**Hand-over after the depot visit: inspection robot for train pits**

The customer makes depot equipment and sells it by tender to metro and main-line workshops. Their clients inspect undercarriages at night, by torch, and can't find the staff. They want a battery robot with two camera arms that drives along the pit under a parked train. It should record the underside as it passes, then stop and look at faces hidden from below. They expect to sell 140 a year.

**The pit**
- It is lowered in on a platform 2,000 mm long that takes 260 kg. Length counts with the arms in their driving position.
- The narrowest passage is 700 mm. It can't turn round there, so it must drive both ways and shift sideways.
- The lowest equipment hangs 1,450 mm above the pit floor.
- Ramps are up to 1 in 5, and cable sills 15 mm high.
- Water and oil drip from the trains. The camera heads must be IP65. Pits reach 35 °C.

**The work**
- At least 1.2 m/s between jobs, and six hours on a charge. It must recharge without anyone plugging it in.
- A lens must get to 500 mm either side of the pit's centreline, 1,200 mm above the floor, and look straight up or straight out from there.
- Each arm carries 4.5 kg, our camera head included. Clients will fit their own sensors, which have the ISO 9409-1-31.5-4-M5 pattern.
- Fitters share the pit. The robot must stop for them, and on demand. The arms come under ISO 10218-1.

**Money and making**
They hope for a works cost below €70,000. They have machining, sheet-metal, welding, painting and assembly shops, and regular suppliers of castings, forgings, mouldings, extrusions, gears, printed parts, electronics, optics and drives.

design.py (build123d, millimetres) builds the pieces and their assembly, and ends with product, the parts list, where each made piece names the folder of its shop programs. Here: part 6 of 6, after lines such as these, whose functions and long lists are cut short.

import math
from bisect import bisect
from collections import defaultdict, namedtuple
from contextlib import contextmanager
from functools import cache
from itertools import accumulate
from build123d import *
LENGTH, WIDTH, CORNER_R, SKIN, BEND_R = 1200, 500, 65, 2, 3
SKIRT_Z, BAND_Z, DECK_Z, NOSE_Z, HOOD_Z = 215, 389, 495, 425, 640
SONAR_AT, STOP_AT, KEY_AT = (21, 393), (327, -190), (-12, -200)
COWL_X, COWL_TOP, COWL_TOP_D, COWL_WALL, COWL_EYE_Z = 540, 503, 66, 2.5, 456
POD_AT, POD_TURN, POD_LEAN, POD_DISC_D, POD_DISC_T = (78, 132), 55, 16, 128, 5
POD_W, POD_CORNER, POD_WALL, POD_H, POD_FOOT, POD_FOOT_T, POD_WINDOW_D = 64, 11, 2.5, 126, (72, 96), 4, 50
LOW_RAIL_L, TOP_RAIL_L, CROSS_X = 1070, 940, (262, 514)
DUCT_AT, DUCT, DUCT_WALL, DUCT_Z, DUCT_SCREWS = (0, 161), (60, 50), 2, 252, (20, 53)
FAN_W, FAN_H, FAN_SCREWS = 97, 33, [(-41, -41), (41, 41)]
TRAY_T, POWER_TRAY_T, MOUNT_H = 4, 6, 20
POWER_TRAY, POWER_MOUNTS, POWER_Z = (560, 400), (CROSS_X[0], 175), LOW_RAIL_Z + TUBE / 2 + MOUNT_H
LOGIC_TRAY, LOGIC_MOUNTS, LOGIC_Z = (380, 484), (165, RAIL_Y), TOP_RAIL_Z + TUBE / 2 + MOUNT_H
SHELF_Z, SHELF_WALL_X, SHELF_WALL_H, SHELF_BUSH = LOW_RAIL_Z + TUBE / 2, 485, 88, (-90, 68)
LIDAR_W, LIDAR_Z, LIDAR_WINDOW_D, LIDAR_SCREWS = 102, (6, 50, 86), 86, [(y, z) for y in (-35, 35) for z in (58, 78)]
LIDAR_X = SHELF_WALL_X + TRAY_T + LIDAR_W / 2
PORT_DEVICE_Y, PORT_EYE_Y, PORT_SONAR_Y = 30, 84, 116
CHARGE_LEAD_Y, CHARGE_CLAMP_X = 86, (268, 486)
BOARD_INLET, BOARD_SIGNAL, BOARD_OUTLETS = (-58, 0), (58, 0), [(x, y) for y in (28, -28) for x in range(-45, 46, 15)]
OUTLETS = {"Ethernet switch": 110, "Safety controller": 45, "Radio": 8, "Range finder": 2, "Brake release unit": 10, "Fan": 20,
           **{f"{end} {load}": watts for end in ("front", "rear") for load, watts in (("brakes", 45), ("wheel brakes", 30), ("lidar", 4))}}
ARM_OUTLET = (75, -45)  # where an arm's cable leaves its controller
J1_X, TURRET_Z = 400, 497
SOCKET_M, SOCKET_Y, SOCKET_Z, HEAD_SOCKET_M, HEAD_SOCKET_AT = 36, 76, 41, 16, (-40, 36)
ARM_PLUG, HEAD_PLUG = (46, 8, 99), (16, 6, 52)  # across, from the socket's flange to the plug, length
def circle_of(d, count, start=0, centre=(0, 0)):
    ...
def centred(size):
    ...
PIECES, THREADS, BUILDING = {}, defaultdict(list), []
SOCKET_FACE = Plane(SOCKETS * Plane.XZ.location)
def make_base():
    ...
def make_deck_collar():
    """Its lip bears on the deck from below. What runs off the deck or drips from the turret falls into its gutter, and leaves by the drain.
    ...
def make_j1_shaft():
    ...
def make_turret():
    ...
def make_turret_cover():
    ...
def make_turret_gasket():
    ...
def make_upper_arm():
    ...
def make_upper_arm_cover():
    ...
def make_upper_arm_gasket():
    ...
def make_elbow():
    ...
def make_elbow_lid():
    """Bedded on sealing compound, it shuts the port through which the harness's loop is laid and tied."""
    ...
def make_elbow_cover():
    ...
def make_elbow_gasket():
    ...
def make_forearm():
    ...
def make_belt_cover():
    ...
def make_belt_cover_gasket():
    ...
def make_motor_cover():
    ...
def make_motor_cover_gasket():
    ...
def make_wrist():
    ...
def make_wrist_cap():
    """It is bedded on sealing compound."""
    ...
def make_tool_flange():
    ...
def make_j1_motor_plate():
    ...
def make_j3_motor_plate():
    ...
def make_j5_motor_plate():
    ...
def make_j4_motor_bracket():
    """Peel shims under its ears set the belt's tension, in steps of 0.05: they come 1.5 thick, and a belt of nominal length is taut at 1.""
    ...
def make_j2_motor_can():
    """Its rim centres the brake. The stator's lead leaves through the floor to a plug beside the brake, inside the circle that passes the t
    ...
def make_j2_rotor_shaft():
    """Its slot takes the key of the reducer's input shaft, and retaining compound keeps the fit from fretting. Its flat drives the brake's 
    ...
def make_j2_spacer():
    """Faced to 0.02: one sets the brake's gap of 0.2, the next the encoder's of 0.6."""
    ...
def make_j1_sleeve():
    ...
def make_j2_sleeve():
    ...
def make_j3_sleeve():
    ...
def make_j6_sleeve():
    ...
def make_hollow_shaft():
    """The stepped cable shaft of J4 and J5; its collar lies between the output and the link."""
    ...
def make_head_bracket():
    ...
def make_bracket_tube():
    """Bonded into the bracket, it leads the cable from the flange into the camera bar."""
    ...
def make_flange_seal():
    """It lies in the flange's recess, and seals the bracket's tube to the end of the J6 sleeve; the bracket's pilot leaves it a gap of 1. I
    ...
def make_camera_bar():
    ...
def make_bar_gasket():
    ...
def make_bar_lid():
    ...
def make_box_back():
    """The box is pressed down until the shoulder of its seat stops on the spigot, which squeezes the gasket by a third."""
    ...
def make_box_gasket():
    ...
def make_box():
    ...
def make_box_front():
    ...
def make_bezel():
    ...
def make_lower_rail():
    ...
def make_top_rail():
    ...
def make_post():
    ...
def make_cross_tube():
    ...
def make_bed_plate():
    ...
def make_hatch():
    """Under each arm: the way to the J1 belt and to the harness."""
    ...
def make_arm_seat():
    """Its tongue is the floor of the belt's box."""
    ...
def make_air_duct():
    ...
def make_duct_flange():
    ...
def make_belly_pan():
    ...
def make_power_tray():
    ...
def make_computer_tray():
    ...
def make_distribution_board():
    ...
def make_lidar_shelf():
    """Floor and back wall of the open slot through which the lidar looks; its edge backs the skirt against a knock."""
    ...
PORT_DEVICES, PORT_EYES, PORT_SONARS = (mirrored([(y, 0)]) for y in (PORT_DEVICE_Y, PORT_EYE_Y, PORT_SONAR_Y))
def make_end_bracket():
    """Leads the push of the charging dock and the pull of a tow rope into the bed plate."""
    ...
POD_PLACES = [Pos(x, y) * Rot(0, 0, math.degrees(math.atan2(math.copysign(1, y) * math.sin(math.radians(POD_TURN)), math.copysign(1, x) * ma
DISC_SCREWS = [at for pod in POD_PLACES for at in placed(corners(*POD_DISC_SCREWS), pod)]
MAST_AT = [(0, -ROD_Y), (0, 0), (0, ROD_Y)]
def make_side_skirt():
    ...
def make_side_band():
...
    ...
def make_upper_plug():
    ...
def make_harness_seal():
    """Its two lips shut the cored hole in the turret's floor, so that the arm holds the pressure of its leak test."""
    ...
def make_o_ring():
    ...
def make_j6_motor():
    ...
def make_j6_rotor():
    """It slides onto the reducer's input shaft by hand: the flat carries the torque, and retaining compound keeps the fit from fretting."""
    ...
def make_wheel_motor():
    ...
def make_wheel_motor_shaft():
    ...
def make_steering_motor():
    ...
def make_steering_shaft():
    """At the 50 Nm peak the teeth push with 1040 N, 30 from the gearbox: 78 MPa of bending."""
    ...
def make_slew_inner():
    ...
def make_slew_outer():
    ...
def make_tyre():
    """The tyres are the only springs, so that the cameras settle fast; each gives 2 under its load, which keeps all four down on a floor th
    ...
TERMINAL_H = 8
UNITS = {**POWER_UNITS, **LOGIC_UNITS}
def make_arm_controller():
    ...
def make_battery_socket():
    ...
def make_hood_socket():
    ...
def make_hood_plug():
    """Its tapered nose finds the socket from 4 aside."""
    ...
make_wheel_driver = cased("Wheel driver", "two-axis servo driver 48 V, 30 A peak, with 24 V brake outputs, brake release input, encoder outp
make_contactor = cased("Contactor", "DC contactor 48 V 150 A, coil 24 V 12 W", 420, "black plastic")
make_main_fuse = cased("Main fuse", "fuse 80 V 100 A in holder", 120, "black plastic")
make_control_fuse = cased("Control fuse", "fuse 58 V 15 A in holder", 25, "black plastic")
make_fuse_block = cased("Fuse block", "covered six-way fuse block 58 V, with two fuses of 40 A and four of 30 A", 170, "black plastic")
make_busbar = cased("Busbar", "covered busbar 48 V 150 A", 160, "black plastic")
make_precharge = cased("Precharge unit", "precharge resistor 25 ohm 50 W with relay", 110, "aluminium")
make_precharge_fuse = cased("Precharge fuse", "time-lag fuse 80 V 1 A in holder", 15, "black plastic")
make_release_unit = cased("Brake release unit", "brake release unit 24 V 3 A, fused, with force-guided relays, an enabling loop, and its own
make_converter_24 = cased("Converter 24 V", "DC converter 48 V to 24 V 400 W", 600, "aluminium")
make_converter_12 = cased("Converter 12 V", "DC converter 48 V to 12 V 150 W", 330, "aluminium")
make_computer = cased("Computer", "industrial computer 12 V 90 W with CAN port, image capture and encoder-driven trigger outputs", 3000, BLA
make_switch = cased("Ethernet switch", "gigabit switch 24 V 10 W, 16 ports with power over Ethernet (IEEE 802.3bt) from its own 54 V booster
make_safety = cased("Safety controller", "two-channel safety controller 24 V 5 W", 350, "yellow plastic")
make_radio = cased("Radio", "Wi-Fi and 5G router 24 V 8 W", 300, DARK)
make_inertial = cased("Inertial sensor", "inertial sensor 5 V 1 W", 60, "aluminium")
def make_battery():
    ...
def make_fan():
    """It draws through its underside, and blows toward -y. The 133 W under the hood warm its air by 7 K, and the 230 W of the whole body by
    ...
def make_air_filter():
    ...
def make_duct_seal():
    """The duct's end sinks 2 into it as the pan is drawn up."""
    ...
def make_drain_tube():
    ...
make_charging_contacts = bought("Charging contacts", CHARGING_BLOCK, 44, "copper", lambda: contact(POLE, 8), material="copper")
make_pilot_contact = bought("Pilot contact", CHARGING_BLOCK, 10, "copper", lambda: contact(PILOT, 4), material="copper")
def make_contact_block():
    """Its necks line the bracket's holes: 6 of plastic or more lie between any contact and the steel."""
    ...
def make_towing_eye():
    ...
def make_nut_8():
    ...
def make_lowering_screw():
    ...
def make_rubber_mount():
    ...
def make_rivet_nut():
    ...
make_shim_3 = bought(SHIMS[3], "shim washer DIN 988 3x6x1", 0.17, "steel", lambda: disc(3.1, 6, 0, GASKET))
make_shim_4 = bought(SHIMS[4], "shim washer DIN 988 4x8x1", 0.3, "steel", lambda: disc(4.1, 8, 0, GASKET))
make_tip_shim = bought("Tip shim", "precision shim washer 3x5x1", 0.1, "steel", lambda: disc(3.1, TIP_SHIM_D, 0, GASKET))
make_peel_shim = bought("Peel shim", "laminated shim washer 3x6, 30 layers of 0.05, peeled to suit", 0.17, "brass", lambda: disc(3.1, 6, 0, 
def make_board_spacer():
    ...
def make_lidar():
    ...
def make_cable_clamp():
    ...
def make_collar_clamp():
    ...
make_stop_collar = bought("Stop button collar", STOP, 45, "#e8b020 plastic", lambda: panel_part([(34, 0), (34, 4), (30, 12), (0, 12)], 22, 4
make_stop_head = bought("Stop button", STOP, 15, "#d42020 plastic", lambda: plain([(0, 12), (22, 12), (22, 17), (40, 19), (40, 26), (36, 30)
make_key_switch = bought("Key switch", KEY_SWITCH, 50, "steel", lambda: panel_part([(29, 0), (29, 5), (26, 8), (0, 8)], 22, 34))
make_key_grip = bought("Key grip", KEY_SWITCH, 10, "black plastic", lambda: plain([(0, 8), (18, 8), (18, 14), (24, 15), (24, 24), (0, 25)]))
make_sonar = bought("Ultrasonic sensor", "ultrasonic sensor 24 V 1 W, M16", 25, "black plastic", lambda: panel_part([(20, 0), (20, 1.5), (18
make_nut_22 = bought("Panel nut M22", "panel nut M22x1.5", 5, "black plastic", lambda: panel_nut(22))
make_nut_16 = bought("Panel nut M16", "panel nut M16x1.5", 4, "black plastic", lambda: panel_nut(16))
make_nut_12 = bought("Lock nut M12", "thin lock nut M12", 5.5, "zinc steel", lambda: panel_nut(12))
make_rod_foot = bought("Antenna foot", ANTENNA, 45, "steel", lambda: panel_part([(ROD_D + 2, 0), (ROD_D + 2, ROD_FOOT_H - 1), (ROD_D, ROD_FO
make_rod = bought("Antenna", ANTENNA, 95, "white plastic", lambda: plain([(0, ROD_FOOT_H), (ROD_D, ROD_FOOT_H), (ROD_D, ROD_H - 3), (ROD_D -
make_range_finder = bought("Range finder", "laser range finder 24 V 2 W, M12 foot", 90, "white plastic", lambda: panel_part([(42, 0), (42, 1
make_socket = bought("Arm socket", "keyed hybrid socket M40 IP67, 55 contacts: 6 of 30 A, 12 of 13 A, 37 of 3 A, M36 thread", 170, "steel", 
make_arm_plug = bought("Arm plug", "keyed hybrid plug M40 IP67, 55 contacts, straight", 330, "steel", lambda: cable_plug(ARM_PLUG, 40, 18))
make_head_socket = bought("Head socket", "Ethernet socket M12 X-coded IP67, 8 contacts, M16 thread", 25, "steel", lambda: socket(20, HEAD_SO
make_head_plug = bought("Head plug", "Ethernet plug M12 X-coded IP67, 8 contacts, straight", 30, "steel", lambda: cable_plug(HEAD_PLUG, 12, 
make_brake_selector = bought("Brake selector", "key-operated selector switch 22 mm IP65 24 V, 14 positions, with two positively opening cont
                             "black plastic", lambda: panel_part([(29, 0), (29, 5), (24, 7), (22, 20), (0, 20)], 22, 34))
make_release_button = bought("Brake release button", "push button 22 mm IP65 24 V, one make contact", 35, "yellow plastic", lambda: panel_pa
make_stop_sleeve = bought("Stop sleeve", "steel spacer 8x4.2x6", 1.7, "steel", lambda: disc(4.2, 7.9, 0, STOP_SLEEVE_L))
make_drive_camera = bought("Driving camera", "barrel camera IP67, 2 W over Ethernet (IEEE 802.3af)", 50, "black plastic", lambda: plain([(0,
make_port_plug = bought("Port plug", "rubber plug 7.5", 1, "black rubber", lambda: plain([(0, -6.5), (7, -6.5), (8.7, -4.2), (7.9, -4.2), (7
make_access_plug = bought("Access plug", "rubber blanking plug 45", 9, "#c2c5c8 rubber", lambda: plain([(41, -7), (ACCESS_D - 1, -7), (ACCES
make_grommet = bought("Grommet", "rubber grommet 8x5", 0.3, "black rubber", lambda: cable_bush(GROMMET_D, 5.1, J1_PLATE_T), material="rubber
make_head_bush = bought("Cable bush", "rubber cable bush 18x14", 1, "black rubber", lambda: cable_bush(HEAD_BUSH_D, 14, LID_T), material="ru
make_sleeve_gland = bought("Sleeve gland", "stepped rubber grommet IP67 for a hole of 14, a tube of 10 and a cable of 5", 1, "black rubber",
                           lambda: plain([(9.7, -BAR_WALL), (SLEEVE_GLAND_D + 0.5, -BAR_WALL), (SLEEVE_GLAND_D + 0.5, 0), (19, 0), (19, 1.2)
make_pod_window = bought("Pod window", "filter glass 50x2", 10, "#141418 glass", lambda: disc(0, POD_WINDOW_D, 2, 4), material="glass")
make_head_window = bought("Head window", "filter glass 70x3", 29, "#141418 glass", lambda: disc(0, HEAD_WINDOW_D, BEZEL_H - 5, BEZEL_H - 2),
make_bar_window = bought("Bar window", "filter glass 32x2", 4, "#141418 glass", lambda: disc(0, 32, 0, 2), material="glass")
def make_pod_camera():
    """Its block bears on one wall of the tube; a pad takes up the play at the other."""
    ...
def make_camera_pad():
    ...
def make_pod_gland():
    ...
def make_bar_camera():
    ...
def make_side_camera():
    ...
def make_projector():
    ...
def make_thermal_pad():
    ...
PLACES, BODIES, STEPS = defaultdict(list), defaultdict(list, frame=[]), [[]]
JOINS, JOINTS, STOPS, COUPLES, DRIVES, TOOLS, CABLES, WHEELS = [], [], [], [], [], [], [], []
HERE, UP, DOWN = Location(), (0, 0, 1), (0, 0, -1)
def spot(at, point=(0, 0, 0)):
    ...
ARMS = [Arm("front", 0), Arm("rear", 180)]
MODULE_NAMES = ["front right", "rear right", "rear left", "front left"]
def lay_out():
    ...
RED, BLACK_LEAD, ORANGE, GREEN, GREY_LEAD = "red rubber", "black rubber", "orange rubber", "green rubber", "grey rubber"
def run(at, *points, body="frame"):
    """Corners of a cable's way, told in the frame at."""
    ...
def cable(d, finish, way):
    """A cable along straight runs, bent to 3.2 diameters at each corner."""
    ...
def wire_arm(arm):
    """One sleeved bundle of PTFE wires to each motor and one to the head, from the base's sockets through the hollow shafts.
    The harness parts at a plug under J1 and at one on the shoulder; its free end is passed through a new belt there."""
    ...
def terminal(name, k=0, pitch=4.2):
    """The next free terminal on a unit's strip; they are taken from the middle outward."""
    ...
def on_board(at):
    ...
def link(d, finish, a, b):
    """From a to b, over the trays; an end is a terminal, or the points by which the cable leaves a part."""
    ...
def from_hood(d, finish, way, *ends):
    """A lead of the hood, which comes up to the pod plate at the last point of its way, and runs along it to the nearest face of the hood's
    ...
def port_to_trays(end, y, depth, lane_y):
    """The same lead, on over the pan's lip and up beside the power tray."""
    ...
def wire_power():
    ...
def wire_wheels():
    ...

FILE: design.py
def wire_signals():
    outlets = {name: on_board(at) for name, at in zip(OUTLETS, BOARD_OUTLETS)}
    for name in ("Ethernet switch", "Safety controller", "Radio", "Brake release unit"):
        link(4, GREY_LEAD, outlets[name], terminal(name))
    link(3, GREY_LEAD, outlets["Fan"], (*DUCT_AT, LOGIC_Z + TRAY_T + FAN_H))
    link(4, GREY_LEAD, on_board(BOARD_SIGNAL), terminal("Computer"))
    for name in ("Ethernet switch", "Inertial sensor", "Safety controller"):
        link(4, GREEN, terminal("Computer"), terminal(name))
    link(4, GREEN, terminal("Ethernet switch"), terminal("Radio"))
    chain = [("Safety controller", 0), *(("Wheel driver", k) for k in (0, 2, 3, 1))]
    for a, b in zip(chain, chain[1:]):  # field bus and safe torque off
        link(4, GREEN, terminal(*a), terminal(*b))
    for k, (x, _) in enumerate(UNITS["Wheel driver"].places):
        link(4, GREY_LEAD, outlets[f"{'front' if x > 0 else 'rear'} wheel brakes"], terminal("Wheel driver", k))
        link(4, GREY_LEAD, terminal("Brake release unit"), terminal("Wheel driver", k))
    for y, _ in PORT_DEVICES:
        link(5, GREY_LEAD, port_to_trays(ARMS[0].end, y, 34, math.copysign(CHARGE_LEAD_Y, y)), terminal("Brake release unit"))
    link(3, GREY_LEAD, port_to_trays(ARMS[0].end, PORT_DEVICE_Y + 6, 34, CHARGE_LEAD_Y + 8), terminal("Safety controller"))  # the selector's two 'run' contacts
    link(4, GREY_LEAD, terminal("Brake release unit"), terminal("Safety controller"))  # its relays report back, and the controller can cancel a release
    link(4, GREY_LEAD, terminal("Wheel driver"), terminal("Computer"))  # the wheel's encoder paces the scan lines
    for at, name in zip(MAST_AT, ("Radio", None, "Radio")):
        from_hood(4, GREY_LEAD, [(*at, HOOD_Z - 16), at], terminal(name) if name else outlets["Range finder"])
    from_hood(4, GREEN, [(4, 0, HOOD_Z - 16), (4, 0)], terminal("Computer"))  # the range finder's signal
    for at in POD_PLACES:
        tube = Pos(0, 0, HOOD_Z + POD_DISC_T + POD_FOOT_T) * at
        for (d, way), finish, name in zip(GLAND_WAYS.items(), (GREEN, GREY_LEAD), ("Ethernet switch", "Computer")):
            gland = spot(tube, (*way, GLAND_H + 4))
            from_hood(d, finish, [spot(tube * Rot(0, POD_LEAN, 0), (-6, way[1], 50)), gland, gland[:2]], terminal(name))
    for side in (1, -1):  # two contacts of each stop button go to the safety controller, and the third to the release unit
        x, y = side * STOP_AT[0], STOP_AT[1]
        way = [(x, y, DECK_Z - 40), (x, y, DECK_Z - 56), (side * 290, y, DECK_Z - 56), (side * 258, y, 540), (side * 180, y + 14)]
        from_hood(4, GREY_LEAD, way, terminal("Safety controller"), terminal("Brake release unit"))
        # The button across the deck is in series with this one, contact by contact
        across = [(x, y - 5, DECK_Z - 40), (x, y - 5, DECK_Z - 56), (side * 290, y - 5, DECK_Z - 56), (side * 255, y - 5, 525)]
        cable(4, GREY_LEAD, run(HERE, *across, *((u, -v, z) for u, v, z in across[::-1])))
    for k, arm in enumerate(ARMS):
        leaving = lambda *points: [spot(arm.end, p) for p in points]
        controller, sockets, high = UNITS["Arm controller"], arm.base * SOCKET_FACE.location, DECK_Z + 2
        from_plug = lambda at, plug, lead: [spot(sockets, (*at, SOCKET_Y + plug[1] + plug[2] + k)) for k in (0, lead)]
        x, y = controller.places[k][0] + (1 - 2 * k) * ARM_OUTLET[0], controller.places[k][1] + ARM_OUTLET[1]
        cable(14, BLACK_LEAD, run(HERE, *from_plug((0, SOCKET_Z), ARM_PLUG, 45), *leaving((247, -180, high)), (x, y, high), (x, y, POWER_Z + POWER_TRAY_T + controller.height + TERMINAL_H)))
        link(4, GREY_LEAD, outlets[f"{arm.name} brakes"], terminal("Arm controller", k, 12))
        link(4, GREY_LEAD, terminal("Safety controller"), terminal("Arm controller", k, 12))
        link(4, GREEN, terminal("Ethernet switch"), terminal("Arm controller", k, 12))
        link(4, GREY_LEAD, terminal("Brake release unit"), terminal("Arm controller", k, 12))
        link(5, GREEN, from_plug(HEAD_SOCKET_AT, HEAD_PLUG, 17), terminal("Ethernet switch"))
        for (y, z), finish, end in zip(circle_of(6, 3, 0, (SHELF_BUSH[0], SHELF_Z + SHELF_BUSH[1])), (GREY_LEAD, GREEN, GREY_LEAD),
                                       (outlets[f"{arm.name} lidar"], terminal("Ethernet switch"), terminal("Safety controller"))):
            x = LIDAR_X - 20 + SHELF_BUSH[0] - y
            link(4, finish, leaving((x, -LIDAR_W / 2, z), (x, y, z), (SHELF_WALL_X - 17, y, z), (J1_X + 40, y, z + 28), (CROSS_X[0] + 10, y, z + 28)), end)
        for y, _ in PORT_SONARS:
            link(4, GREY_LEAD, port_to_trays(arm.end, y, 28, math.copysign(CHARGE_LEAD_Y + 13, y)), terminal("Safety controller"))
        link(4, GREEN, leaving((LENGTH / 2 - 32, 0, COWL_EYE_Z), (J1_X + 105, 0, COWL_EYE_Z), (J1_X + 70, -100, 440), (CROSS_X[0] + 10, -100, 440)), terminal("Ethernet switch"))
        for x in centred(2 * SONAR_AT[0]):
            link(4, GREY_LEAD, leaving((x, 28 - WIDTH / 2, SONAR_AT[1]), (x, -198, SONAR_AT[1]), (5 * x, -198, SONAR_AT[1])), terminal("Safety controller"))


def wire_up():
    wire_power()
    wire_wheels()
    wire_signals()
    for arm in ARMS:
        wire_arm(arm)


def both(**angles):
    return {f"{arm.name} {joint}": angle for arm in ARMS for joint, angle in angles.items()}


def steering(angle):
    return {f"{name} steering": angle for name in MODULE_NAMES}


if __name__ == "__main__":
    lay_out()
    wire_up()
    assembly = Compound(children=[
        *[at * make_base() for at in PLACES["Base"]],  # Base
        *[at * make_deck_collar() for at in PLACES["Deck collar"]],  # Deck collar
        *[at * make_j1_shaft() for at in PLACES["J1 shaft"]],  # J1 shaft
        *[at * make_turret() for at in PLACES["Turret"]],  # Turret
        *[at * make_turret_cover() for at in PLACES["Turret cover"]],  # Turret cover
        *[at * make_turret_gasket() for at in PLACES["Turret gasket"]],  # Turret gasket
        *[at * make_upper_arm() for at in PLACES["Upper arm"]],  # Upper arm
        *[at * make_upper_arm_cover() for at in PLACES["Upper arm cover"]],  # Upper arm cover
        *[at * make_upper_arm_gasket() for at in PLACES["Upper arm gasket"]],  # Upper arm gasket
        *[at * make_elbow() for at in PLACES["Elbow"]],  # Elbow
        *[at * make_elbow_lid() for at in PLACES["Elbow lid"]],  # Elbow lid
        *[at * make_elbow_cover() for at in PLACES["Elbow cover"]],  # Elbow cover
        *[at * make_elbow_gasket() for at in PLACES["Elbow gasket"]],  # Elbow gasket
        *[at * make_forearm() for at in PLACES["Forearm"]],  # Forearm
        *[at * make_belt_cover() for at in PLACES["Belt cover"]],  # Belt cover
        *[at * make_belt_cover_gasket() for at in PLACES["Belt cover gasket"]],  # Belt cover gasket
        *[at * make_motor_cover() for at in PLACES["Motor cover"]],  # Motor cover
        *[at * make_motor_cover_gasket() for at in PLACES["Motor cover gasket"]],  # Motor cover gasket
        *[at * make_wrist() for at in PLACES["Wrist"]],  # Wrist
        *[at * make_wrist_cap() for at in PLACES["Wrist cap"]],  # Wrist cap
        *[at * make_tool_flange() for at in PLACES["Tool flange"]],  # Tool flange
        *[at * make_j1_motor_plate() for at in PLACES["J1 motor plate"]],  # J1 motor plate
        *[at * make_j3_motor_plate() for at in PLACES["J3 motor plate"]],  # J3 motor plate
        *[at * make_j5_motor_plate() for at in PLACES["J5 motor plate"]],  # J5 motor plate
        *[at * make_j4_motor_bracket() for at in PLACES["J4 motor bracket"]],  # J4 motor bracket
        *[at * make_j2_motor_can() for at in PLACES["J2 motor can"]],  # J2 motor can
        *[at * make_j2_rotor_shaft() for at in PLACES["J2 rotor shaft"]],  # J2 rotor shaft
        *[at * make_j2_spacer() for at in PLACES["J2 spacer"]],  # J2 spacer
        *[at * make_j1_sleeve() for at in PLACES["J1 sleeve"]],  # J1 sleeve
        *[at * make_j2_sleeve() for at in PLACES["J2 sleeve"]],  # J2 sleeve
        *[at * make_j3_sleeve() for at in PLACES["J3 sleeve"]],  # J3 sleeve
        *[at * make_j6_sleeve() for at in PLACES["J6 sleeve"]],  # J6 sleeve
        *[at * make_hollow_shaft() for at in PLACES["Hollow shaft"]],  # Hollow shaft
        *[at * make_head_bracket() for at in PLACES["Head bracket"]],  # Head bracket
        *[at * make_bracket_tube() for at in PLACES["Bracket tube"]],  # Bracket tube
        *[at * make_flange_seal() for at in PLACES["Flange seal"]],  # Flange seal
        *[at * make_camera_bar() for at in PLACES["Camera bar"]],  # Camera bar
        *[at * make_bar_gasket() for at in PLACES["Bar gasket"]],  # Bar gasket
        *[at * make_bar_lid() for at in PLACES["Bar lid"]],  # Bar lid
        *[at * make_box_back() for at in PLACES["Box back"]],  # Box back
        *[at * make_box_gasket() for at in PLACES["Box gasket"]],  # Box gasket
        *[at * make_box() for at in PLACES["Box"]],  # Box
        *[at * make_box_front() for at in PLACES["Box front"]],  # Box front
        *[at * make_bezel() for at in PLACES["Bezel"]],  # Bezel
        *[at * make_lower_rail() for at in PLACES["Lower rail"]],  # Lower rail
        *[at * make_top_rail() for at in PLACES["Top rail"]],  # Top rail
        *[at * make_post() for at in PLACES["Post"]],  # Post
        *[at * make_cross_tube() for at in PLACES["Cross tube"]],  # Cross tube
        *[at * make_bed_plate() for at in PLACES["Bed plate"]],  # Bed plate
        *[at * make_hatch() for at in PLACES["Hatch"]],  # Hatch
        *[at * make_arm_seat() for at in PLACES["Arm seat"]],  # Arm seat
        *[at * make_air_duct() for at in PLACES["Air duct"]],  # Air duct
        *[at * make_duct_flange() for at in PLACES["Duct flange"]],  # Duct flange
        *[at * make_belly_pan() for at in PLACES["Belly pan"]],  # Belly pan
        *[at * make_power_tray() for at in PLACES["Power tray"]],  # Power tray
        *[at * make_computer_tray() for at in PLACES["Computer tray"]],  # Computer tray
        *[at * make_distribution_board() for at in PLACES["Distribution board"]],  # Distribution board
        *[at * make_lidar_shelf() for at in PLACES["Lidar shelf"]],  # Lidar shelf
        *[at * make_end_bracket() for at in PLACES["End bracket"]],  # End bracket
        *[at * make_side_skirt() for at in PLACES["Side skirt"]],  # Side skirt
        *[at * make_side_band() for at in PLACES["Side band"]],  # Side band
        *[at * make_end_skirt() for at in PLACES["End skirt"]],  # End skirt
        *[at * make_end_band() for at in PLACES["End band"]],  # End band
        *[at * make_end_deck() for at in PLACES["End deck"]],  # End deck
        *[at * make_hood() for at in PLACES["Hood"]],  # Hood
        *[at * make_hood_side() for at in PLACES["Hood side"]],  # Hood side
        *[at * make_hood_rib() for at in PLACES["Hood rib"]],  # Hood rib
        *[at * make_seam_strap() for at in PLACES["Seam strap"]],  # Seam strap
        *[at * make_nose_cowl() for at in PLACES["Nose cowl"]],  # Nose cowl
        *[at * make_pod_plate() for at in PLACES["Pod plate"]],  # Pod plate
        *[at * make_pod_post() for at in PLACES["Pod post"]],  # Pod post
        *[at * make_pod_disc() for at in PLACES["Pod disc"]],  # Pod disc
        *[at * make_pod_foot() for at in PLACES["Pod foot"]],  # Pod foot
        *[at * make_pod_tube() for at in PLACES["Pod tube"]],  # Pod tube
        *[at * make_pod_cap() for at in PLACES["Pod cap"]],  # Pod cap
        *[at * make_module_plate() for at in PLACES["Module plate"]],  # Module plate
        *[at * make_steering_gear() for at in PLACES["Steering gear"]],  # Steering gear
        *[at * make_steering_pinion() for at in PLACES["Steering pinion"]],  # Steering pinion
        *[at * make_gear_guard() for at in PLACES["Gear guard"]],  # Gear guard
        *[at * make_wheel_leg() for at in PLACES["Wheel leg"]],  # Wheel leg
        *[at * make_spindle() for at in PLACES["Spindle"]],  # Spindle
        *[at * make_inner_spacer() for at in PLACES["Inner spacer"]],  # Inner spacer
        *[at * make_outer_spacer() for at in PLACES["Outer spacer"]],  # Outer spacer
        *[at * make_clamp_ring() for at in PLACES["Clamp ring"]],  # Clamp ring
        *[at * make_bearing_retainer() for at in PLACES["Bearing retainer"]],  # Bearing retainer
        *[at * make_hub() for at in PLACES["Hub"]],  # Hub
        *[at * make_drive_cap() for at in PLACES["Drive cap"]],  # Drive cap
        *[at * make_rim() for at in PLACES["Rim"]],  # Rim
        *[at * make_sealing_3x8() for at in PLACES["Sealing screw M3x8"]],  # Sealing screw M3x8
        *[at * make_sealing_4x12() for at in PLACES["Sealing screw M4x12"]],  # Sealing screw M4x12
        *[at * make_sealing_4x20() for at in PLACES["Sealing screw M4x20"]],  # Sealing screw M4x20
        *[at * make_tapping_screw() for at in PLACES["Tapping screw"]],  # Tapping screw
        *[at * make_j1_case() for at in PLACES["J1 reducer case"]],  # J1 reducer case
        *[at * make_j1_output() for at in PLACES["J1 reducer output"]],  # J1 reducer output
        *[at * make_j1_wave() for at in PLACES["J1 reducer wave generator"]],  # J1 reducer wave generator
        *[at * make_j2_case() for at in PLACES["J2 reducer case"]],  # J2 reducer case
        *[at * make_j2_output() for at in PLACES["J2 reducer output"]],  # J2 reducer output
        *[at * make_j2_wave() for at in PLACES["J2 reducer wave generator"]],  # J2 reducer wave generator
        *[at * make_j3_case() for at in PLACES["J3 reducer case"]],  # J3 reducer case
        *[at * make_j3_output() for at in PLACES["J3 reducer output"]],  # J3 reducer output
        *[at * make_j3_wave() for at in PLACES["J3 reducer wave generator"]],  # J3 reducer wave generator
        *[at * make_j45_case() for at in PLACES["Wrist reducer case"]],  # Wrist reducer case
        *[at * make_j45_output() for at in PLACES["Wrist reducer output"]],  # Wrist reducer output
        *[at * make_j45_wave() for at in PLACES["Wrist reducer wave generator"]],  # Wrist reducer wave generator
        *[at * make_j6_case() for at in PLACES["J6 reducer case"]],  # J6 reducer case
        *[at * make_j6_output() for at in PLACES["J6 reducer output"]],  # J6 reducer output
        *[at * make_j6_wave() for at in PLACES["J6 reducer wave generator"]],  # J6 reducer wave generator
        *[at * make_j2_seal() for at in PLACES["J2 seal"]],  # J2 seal
        *[at * make_j3_seal() for at in PLACES["J3 seal"]],  # J3 seal
        *[at * make_j45_seal() for at in PLACES["Wrist seal"]],  # Wrist seal
        *[at * make_j6_seal() for at in PLACES["J6 seal"]],  # J6 seal
        *[at * make_j1_seal() for at in PLACES["J1 seal"]],  # J1 seal
        *[at * make_wear_sleeve() for at in PLACES["Wear sleeve"]],  # Wear sleeve
        *[at * make_motor_400() for at in PLACES["Motor 400 W"]],  # Motor 400 W
        *[at * make_rotor_400() for at in PLACES["Motor 400 W rotor"]],  # Motor 400 W rotor
        *[at * make_motor_200() for at in PLACES["Motor 200 W"]],  # Motor 200 W
        *[at * make_rotor_200() for at in PLACES["Motor 200 W rotor"]],  # Motor 200 W rotor

        *[at * make_motor_100() for at in PLACES["Motor 100 W"]],  # Motor 100 W
        *[at * make_rotor_100() for at in PLACES["Motor 100 W rotor"]],  # Motor 100 W rotor
        *[at * make_6816_inner() for at in PLACES["Bearing 6816 inner"]],  # Bearing 6816 inner
        *[at * make_6816_outer() for at in PLACES["Bearing 6816 outer"]],  # Bearing 6816 outer
        *[at * make_6814_inner() for at in PLACES["Bearing 6814 inner"]],  # Bearing 6814 inner
        *[at * make_6814_outer() for at in PLACES["Bearing 6814 outer"]],  # Bearing 6814 outer
        *[at * make_6806_inner() for at in PLACES["Bearing 6806 inner"]],  # Bearing 6806 inner
        *[at * make_6806_outer() for at in PLACES["Bearing 6806 outer"]],  # Bearing 6806 outer
        *[at * make_j1_driver() for at in PLACES["J1 motor pulley"]],  # J1 motor pulley
        *[at * make_j1_driven() for at in PLACES["J1 reducer pulley"]],  # J1 reducer pulley
        *[at * make_j3_driver() for at in PLACES["J3 motor pulley"]],  # J3 motor pulley
        *[at * make_j3_driven() for at in PLACES["J3 reducer pulley"]],  # J3 reducer pulley
        *[at * make_j45_driver() for at in PLACES["Wrist motor pulley"]],  # Wrist motor pulley
        *[at * make_j45_driven() for at in PLACES["Wrist reducer pulley"]],  # Wrist reducer pulley
        *[at * make_j1_belt() for at in PLACES["J1 belt"]],  # J1 belt
        *[at * make_j3_belt() for at in PLACES["J3 belt"]],  # J3 belt
        *[at * make_j4_belt() for at in PLACES["J4 belt"]],  # J4 belt
        *[at * make_j5_belt() for at in PLACES["J5 belt"]],  # J5 belt
        *[at * make_stator() for at in PLACES["J2 stator"]],  # J2 stator
        *[at * make_magnets() for at in PLACES["J2 magnet ring"]],  # J2 magnet ring
        *[at * make_brake_disc() for at in PLACES["J2 brake disc"]],  # J2 brake disc
        *[at * make_encoder_ring() for at in PLACES["J2 encoder ring"]],  # J2 encoder ring
        *[at * make_brake() for at in PLACES["J2 brake"]],  # J2 brake
        *[at * make_encoder() for at in PLACES["J2 encoder"]],  # J2 encoder
        *[at * make_rotor_nut() for at in PLACES["J2 rotor nut"]],  # J2 rotor nut
        *[at * make_motor_plug() for at in PLACES["J2 motor plug"]],  # J2 motor plug
        *[at * make_base_plug() for at in PLACES["Base plug"]],  # Base plug
        *[at * make_upper_plug() for at in PLACES["Upper arm plug"]],  # Upper arm plug
        *[at * make_harness_seal() for at in PLACES["Harness seal"]],  # Harness seal
        *[at * make_o_ring() for at in PLACES["J2 O-ring"]],  # J2 O-ring
        *[at * make_j6_motor() for at in PLACES["J6 motor"]],  # J6 motor
        *[at * make_j6_rotor() for at in PLACES["J6 rotor"]],  # J6 rotor
        *[at * make_wheel_motor() for at in PLACES["Wheel motor"]],  # Wheel motor
        *[at * make_wheel_motor_shaft() for at in PLACES["Wheel motor shaft"]],  # Wheel motor shaft
        *[at * make_steering_motor() for at in PLACES["Steering motor"]],  # Steering motor
        *[at * make_steering_shaft() for at in PLACES["Steering motor shaft"]],  # Steering motor shaft
        *[at * make_slew_inner() for at in PLACES["Slewing ring inner"]],  # Slewing ring inner
        *[at * make_slew_outer() for at in PLACES["Slewing ring outer"]],  # Slewing ring outer
        *[at * make_tyre() for at in PLACES["Tyre"]],  # Tyre
        *[at * make_arm_controller() for at in PLACES["Arm controller"]],  # Arm controller
        *[at * make_battery_socket() for at in PLACES["Battery socket"]],  # Battery socket
        *[at * make_hood_socket() for at in PLACES["Hood socket"]],  # Hood socket
        *[at * make_hood_plug() for at in PLACES["Hood plug"]],  # Hood plug
        *[at * make_wheel_driver() for at in PLACES["Wheel driver"]],  # Wheel driver
        *[at * make_contactor() for at in PLACES["Contactor"]],  # Contactor
        *[at * make_main_fuse() for at in PLACES["Main fuse"]],  # Main fuse
        *[at * make_control_fuse() for at in PLACES["Control fuse"]],  # Control fuse
        *[at * make_fuse_block() for at in PLACES["Fuse block"]],  # Fuse block
        *[at * make_busbar() for at in PLACES["Busbar"]],  # Busbar
        *[at * make_precharge() for at in PLACES["Precharge unit"]],  # Precharge unit
        *[at * make_precharge_fuse() for at in PLACES["Precharge fuse"]],  # Precharge fuse
        *[at * make_release_unit() for at in PLACES["Brake release unit"]],  # Brake release unit
        *[at * make_converter_24() for at in PLACES["Converter 24 V"]],  # Converter 24 V
        *[at * make_converter_12() for at in PLACES["Converter 12 V"]],  # Converter 12 V
        *[at * make_computer() for at in PLACES["Computer"]],  # Computer
        *[at * make_switch() for at in PLACES["Ethernet switch"]],  # Ethernet switch
        *[at * make_safety() for at in PLACES["Safety controller"]],  # Safety controller
        *[at * make_radio() for at in PLACES["Radio"]],  # Radio
        *[at * make_inertial() for at in PLACES["Inertial sensor"]],  # Inertial sensor
        *[at * make_battery() for at in PLACES["Battery"]],  # Battery
        *[at * make_fan() for at in PLACES["Fan"]],  # Fan
        *[at * make_air_filter() for at in PLACES["Air filter"]],  # Air filter
        *[at * make_duct_seal() for at in PLACES["Duct seal"]],  # Duct seal
        *[at * make_drain_tube() for at in PLACES["Drain tube"]],  # Drain tube
        *[at * make_charging_contacts() for at in PLACES["Charging contacts"]],  # Charging contacts
        *[at * make_pilot_contact() for at in PLACES["Pilot contact"]],  # Pilot contact
        *[at * make_contact_block() for at in PLACES["Contact block"]],  # Contact block
        *[at * make_towing_eye() for at in PLACES["Towing eye"]],  # Towing eye
        *[at * make_nut_8() for at in PLACES["Nut M8"]],  # Nut M8
        *[at * make_lowering_screw() for at in PLACES["Lowering screw"]],  # Lowering screw
        *[at * make_rubber_mount() for at in PLACES["Rubber mount"]],  # Rubber mount
        *[at * make_rivet_nut() for at in PLACES["Rivet nut"]],  # Rivet nut
        *[at * make_shim_3() for at in PLACES["Shim 3"]],  # Shim 3
        *[at * make_shim_4() for at in PLACES["Shim 4"]],  # Shim 4
        *[at * make_tip_shim() for at in PLACES["Tip shim"]],  # Tip shim
        *[at * make_peel_shim() for at in PLACES["Peel shim"]],  # Peel shim
        *[at * make_board_spacer() for at in PLACES["Board spacer"]],  # Board spacer
        *[at * make_lidar() for at in PLACES["Lidar"]],  # Lidar
        *[at * make_cable_clamp() for at in PLACES["Cable clamp"]],  # Cable clamp
        *[at * make_stop_collar() for at in PLACES["Stop button collar"]],  # Stop button collar
        *[at * make_stop_head() for at in PLACES["Stop button"]],  # Stop button
        *[at * make_key_switch() for at in PLACES["Key switch"]],  # Key switch
        *[at * make_key_grip() for at in PLACES["Key grip"]],  # Key grip
        *[at * make_sonar() for at in PLACES["Ultrasonic sensor"]],  # Ultrasonic sensor
        *[at * make_nut_22() for at in PLACES["Panel nut M22"]],  # Panel nut M22
        *[at * make_nut_16() for at in PLACES["Panel nut M16"]],  # Panel nut M16
        *[at * make_nut_12() for at in PLACES["Lock nut M12"]],  # Lock nut M12
        *[at * make_rod() for at in PLACES["Antenna"]],  # Antenna
        *[at * make_rod_foot() for at in PLACES["Antenna foot"]],  # Antenna foot
        *[at * make_range_finder() for at in PLACES["Range finder"]],  # Range finder
        *[at * make_socket() for at in PLACES["Arm socket"]],  # Arm socket
        *[at * make_arm_plug() for at in PLACES["Arm plug"]],  # Arm plug
        *[at * make_head_socket() for at in PLACES["Head socket"]],  # Head socket
        *[at * make_head_plug() for at in PLACES["Head plug"]],  # Head plug
        *[at * make_brake_selector() for at in PLACES["Brake selector"]],  # Brake selector
        *[at * make_release_button() for at in PLACES["Brake release button"]],  # Brake release button
        *[at * make_stop_sleeve() for at in PLACES["Stop sleeve"]],  # Stop sleeve
        *[at * make_collar_clamp() for at in PLACES["Collar clamp"]],  # Collar clamp
        *[at * make_drive_camera() for at in PLACES["Driving camera"]],  # Driving camera
        *[at * make_port_plug() for at in PLACES["Port plug"]],  # Port plug
        *[at * make_access_plug() for at in PLACES["Access plug"]],  # Access plug
        *[at * make_grommet() for at in PLACES["Grommet"]],  # Grommet
        *[at * make_head_bush() for at in PLACES["Cable bush"]],  # Cable bush
        *[at * make_sleeve_gland() for at in PLACES["Sleeve gland"]],  # Sleeve gland
        *[at * make_pod_window() for at in PLACES["Pod window"]],  # Pod window
        *[at * make_head_window() for at in PLACES["Head window"]],  # Head window
        *[at * make_bar_window() for at in PLACES["Bar window"]],  # Bar window
        *[at * make_pod_camera() for at in PLACES["Pod camera"]],  # Pod camera
        *[at * make_camera_pad() for at in PLACES["Camera pad"]],  # Camera pad
        *[at * make_pod_gland() for at in PLACES["Pod gland"]],  # Pod gland
        *[at * make_bar_camera() for at in PLACES["Bar camera"]],  # Bar camera
        *[at * make_side_camera() for at in PLACES["Side camera"]],  # Side camera
        *[at * make_projector() for at in PLACES["Projector"]],  # Projector
        *[at * make_thermal_pad() for at in PLACES["Thermal pad"]],  # Thermal pad
        *[at * make_screw(BUTTON, 3, 6) for at in PLACES["Button screw M3x6"]],  # Button screw M3x6
        *[at * make_screw(BUTTON, 3, 8) for at in PLACES["Button screw M3x8"]],  # Button screw M3x8
        *[at * make_screw(BUTTON, 3, 10) for at in PLACES["Button screw M3x10"]],  # Button screw M3x10
        *[at * make_screw(BUTTON, 3, 14) for at in PLACES["Button screw M3x14"]],  # Button screw M3x14
        *[at * make_screw(BUTTON, 4, 6) for at in PLACES["Button screw M4x6"]],  # Button screw M4x6
        *[at * make_screw(BUTTON, 4, 8) for at in PLACES["Button screw M4x8"]],  # Button screw M4x8
        *[at * make_screw(BUTTON, 4, 10) for at in PLACES["Button screw M4x10"]],  # Button screw M4x10
        *[at * make_screw(BUTTON, 4, 14) for at in PLACES["Button screw M4x14"]],  # Button screw M4x14
        *[at * make_screw(BUTTON, 6, 10) for at in PLACES["Button screw M6x10"]],  # Button screw M6x10
        *[at * make_screw(BUTTON, 6, 12) for at in PLACES["Button screw M6x12"]],  # Button screw M6x12
        *[at * make_screw(BUTTON, 6, 16) for at in PLACES["Button screw M6x16"]],  # Button screw M6x16
        *[at * make_screw(BUTTON, 6, 20) for at in PLACES["Button screw M6x20"]],  # Button screw M6x20
        *[at * make_screw(CAP, 3, 12) for at in PLACES["Cap screw M3x12"]],  # Cap screw M3x12
        *[at * make_screw(CAP, 3, 14) for at in PLACES["Cap screw M3x14"]],  # Cap screw M3x14
        *[at * make_screw(CAP, 3, 16) for at in PLACES["Cap screw M3x16"]],  # Cap screw M3x16
        *[at * make_screw(CAP, 3, 30) for at in PLACES["Cap screw M3x30"]],  # Cap screw M3x30
        *[at * make_screw(CAP, 4, 10) for at in PLACES["Cap screw M4x10"]],  # Cap screw M4x10
        *[at * make_screw(CAP, 4, 12) for at in PLACES["Cap screw M4x12"]],  # Cap screw M4x12
        *[at * make_screw(CAP, 4, 14) for at in PLACES["Cap screw M4x14"]],  # Cap screw M4x14
        *[at * make_screw(CAP, 4, 16) for at in PLACES["Cap screw M4x16"]],  # Cap screw M4x16
        *[at * make_screw(CAP, 4, 25) for at in PLACES["Cap screw M4x25"]],  # Cap screw M4x25
        *[at * make_screw(CAP, 4, 40) for at in PLACES["Cap screw M4x40"]],  # Cap screw M4x40
        *[at * make_screw(CAP, 4, 45) for at in PLACES["Cap screw M4x45"]],  # Cap screw M4x45
        *[at * make_screw(CAP, 4, 55) for at in PLACES["Cap screw M4x55"]],  # Cap screw M4x55
        *[at * make_screw(CAP, 5, 12) for at in PLACES["Cap screw M5x12"]],  # Cap screw M5x12
        *[at * make_screw(CAP, 5, 16) for at in PLACES["Cap screw M5x16"]],  # Cap screw M5x16
        *[at * make_screw(CAP, 5, 20) for at in PLACES["Cap screw M5x20"]],  # Cap screw M5x20
        *[at * make_screw(CAP, 6, 12) for at in PLACES["Cap screw M6x12"]],  # Cap screw M6x12
        *[at * make_screw(CAP, 6, 16) for at in PLACES["Cap screw M6x16"]],  # Cap screw M6x16
        *[at * make_screw(CAP, 6, 20) for at in PLACES["Cap screw M6x20"]],  # Cap screw M6x20
        *[at * make_screw(CAP, 8, 12) for at in PLACES["Cap screw M8x12"]],  # Cap screw M8x12
        *[at * make_screw(CAP, 8, 16) for at in PLACES["Cap screw M8x16"]],  # Cap screw M8x16
        *[at * make_screw(CAP, 10, 30) for at in PLACES["Cap screw M10x30"]],  # Cap screw M10x30
        *[at * make_screw(SUNK, 3, 8) for at in PLACES["Countersunk screw M3x8"]],  # Countersunk screw M3x8
        *[at * make_screw(SUNK, 8, 30) for at in PLACES["Countersunk screw M8x30"]],  # Countersunk screw M8x30
        *[at * make_screw(GRUB, 3, 3) for at in PLACES["Set screw M3x3"]],  # Set screw M3x3
        *[at * make_screw(GRUB, 3, 6) for at in PLACES["Set screw M3x6"]],  # Set screw M3x6
        *[at * make_screw(GRUB, 4, 5) for at in PLACES["Set screw M4x5"]],  # Set screw M4x5

        *[at * make_screw(GRUB, 6, 25) for at in PLACES["Set screw M6x25"]],  # Set screw M6x25
        *[at * make_dowel(3, 12) for at in PLACES["Dowel 3x12"]],  # Dowel 3x12
        *[at * make_dowel(4, 14) for at in PLACES["Dowel 4x14"]],  # Dowel 4x14
        *[at * make_dowel(4, 16) for at in PLACES["Dowel 4x16"]],  # Dowel 4x16
        *[at * make_dowel(5, 10) for at in PLACES["Dowel 5x10"]],  # Dowel 5x10
        *[at * make_dowel(5, 14) for at in PLACES["Dowel 5x14"]],  # Dowel 5x14
        *[at * make_dowel(6, 16) for at in PLACES["Dowel 6x16"]],  # Dowel 6x16
        *[at * make_dowel(6, 30) for at in PLACES["Dowel 6x30"]],  # Dowel 6x30
        *[at * make_diamond_pin() for at in PLACES["Diamond pin"]],  # Diamond pin
    ])

    product = {
        "name": "Dual-arm train undercarriage inspection robot",
        "yearly": 140,
        "pieces": {name: {**facts, **({"threads": THREADS[name]} if "bought" in facts and THREADS[name] else {})} for name, facts in PIECES.items()},
        "bodies": BODIES,
        "joins": JOINS,
        "joints": JOINTS,
        "stops": STOPS,
        "couples": COUPLES,
        "drives": DRIVES,
        "tools": TOOLS,
        "rolls": {"along": [1, 0, 0], "wheels": WHEELS},
        # 48 V, 100 A: battery > battery socket > main fuse > two contactors in series > fuse block > two arm controllers (40 A each) and four wheel drivers (30 A each); back by the busbar.
        #   The key switch works the battery's own main relay: with the key out, every lead from it is dead. The battery reports its charge to the computer over CAN.
        #   The precharge unit has a 1 A fuse and bridges the second contactor only. The arms and the wheels don't work at the same time. No pole is tied to the frame.
        #   Each arm controller feeds six motors with their brakes and encoders through the arm's plug and socket; each wheel driver feeds one wheel motor and one steering motor.
        #   The charging contacts go through the battery socket to the fused charge port, which is dead until the dock closes the pilot contact.
        # 24 V, 16 A: main fuse > control fuse (15 A) > converter > distribution board (353 W at most), a fused outlet each for Ethernet switch, safety controller with the contactors' coils,
        #   radio, range finder, brake release unit and fan, and at each end the arm's brakes, the wheel drivers' brakes and the lidar; the board reports the rail's voltage to the computer.
        # 12 V, 12 A: control fuse > converter > computer, which feeds the inertial sensor and triggers the pods from a wheel's encoder.
        # 54 V over Ethernet, 86 of 100 W: the switch feeds four pods (6 W), two driving cameras (2 W) and, through each base's head socket, the projector,
        #   whose converter feeds its three cameras (29 W together); it takes both lidars' scans to the computer.
        # Hood: pods, antennas, range finder, key switch and stop buttons go through the hood's plug and socket; with the hood off, the battery's relay and the stop circuit are open.
        # Stop circuit: all four stop buttons, both lidars and the ultrasonic sensors go to the safety controller, which drops the contactors and takes the torque off every driver;
        #   the brakes then close by their springs. Sideways, where the lidars don't look and the track is narrow, it allows 0.3 m/s and 0.3 g,
        #   and a shoulder that swings out over the side is slowed with no more than its rated torque.
        # Axis limits (ISO 10218-1): each arm controller watches position and speed on two channels. Over the last 35 degrees of a range the allowed speed falls to 20 degrees a second;
        #   above it, the torque is taken off and the brakes close. The stop screws of J1 are met at that speed at most, or by hand with the brake released.
        # Rescue: the brake release unit opens brakes from its own pack. Its keyed selector frees the wheels for towing, or picks one arm axis, which is free while the button is held.
        #   Off 'run', the selector opens both channels of the safety controller, which then keeps the contactors open, so the robot can't drive with a brake released.
        #   The release runs through the third contact of all four stop buttons, which close the brakes again even with the battery dead; the safety controller watches its relays and can cancel it.
        "cables": CABLES,
        "order": STEPS[0],
        "show": [
            {"move": {"roll": 400}, "seconds": 1.2},
            {"move": both(J1=50, J2=-30, J3=45, J5=35, J6=60), "seconds": 1.3},
            {"move": both(J1=-50, J2=-40, J3=25, J4=100, J5=-65, J6=-100), "seconds": 1.5},
            {"move": {**both(J1=0, J2=0, J3=0, J4=0, J5=0, J6=0), **steering(90)}, "seconds": 1.3},
            {"move": steering(0), "seconds": 0.7},
        ],
        "spec": {"grams": 235000, "volts": 48, "watts": 450, "run_hours": 6},
    }
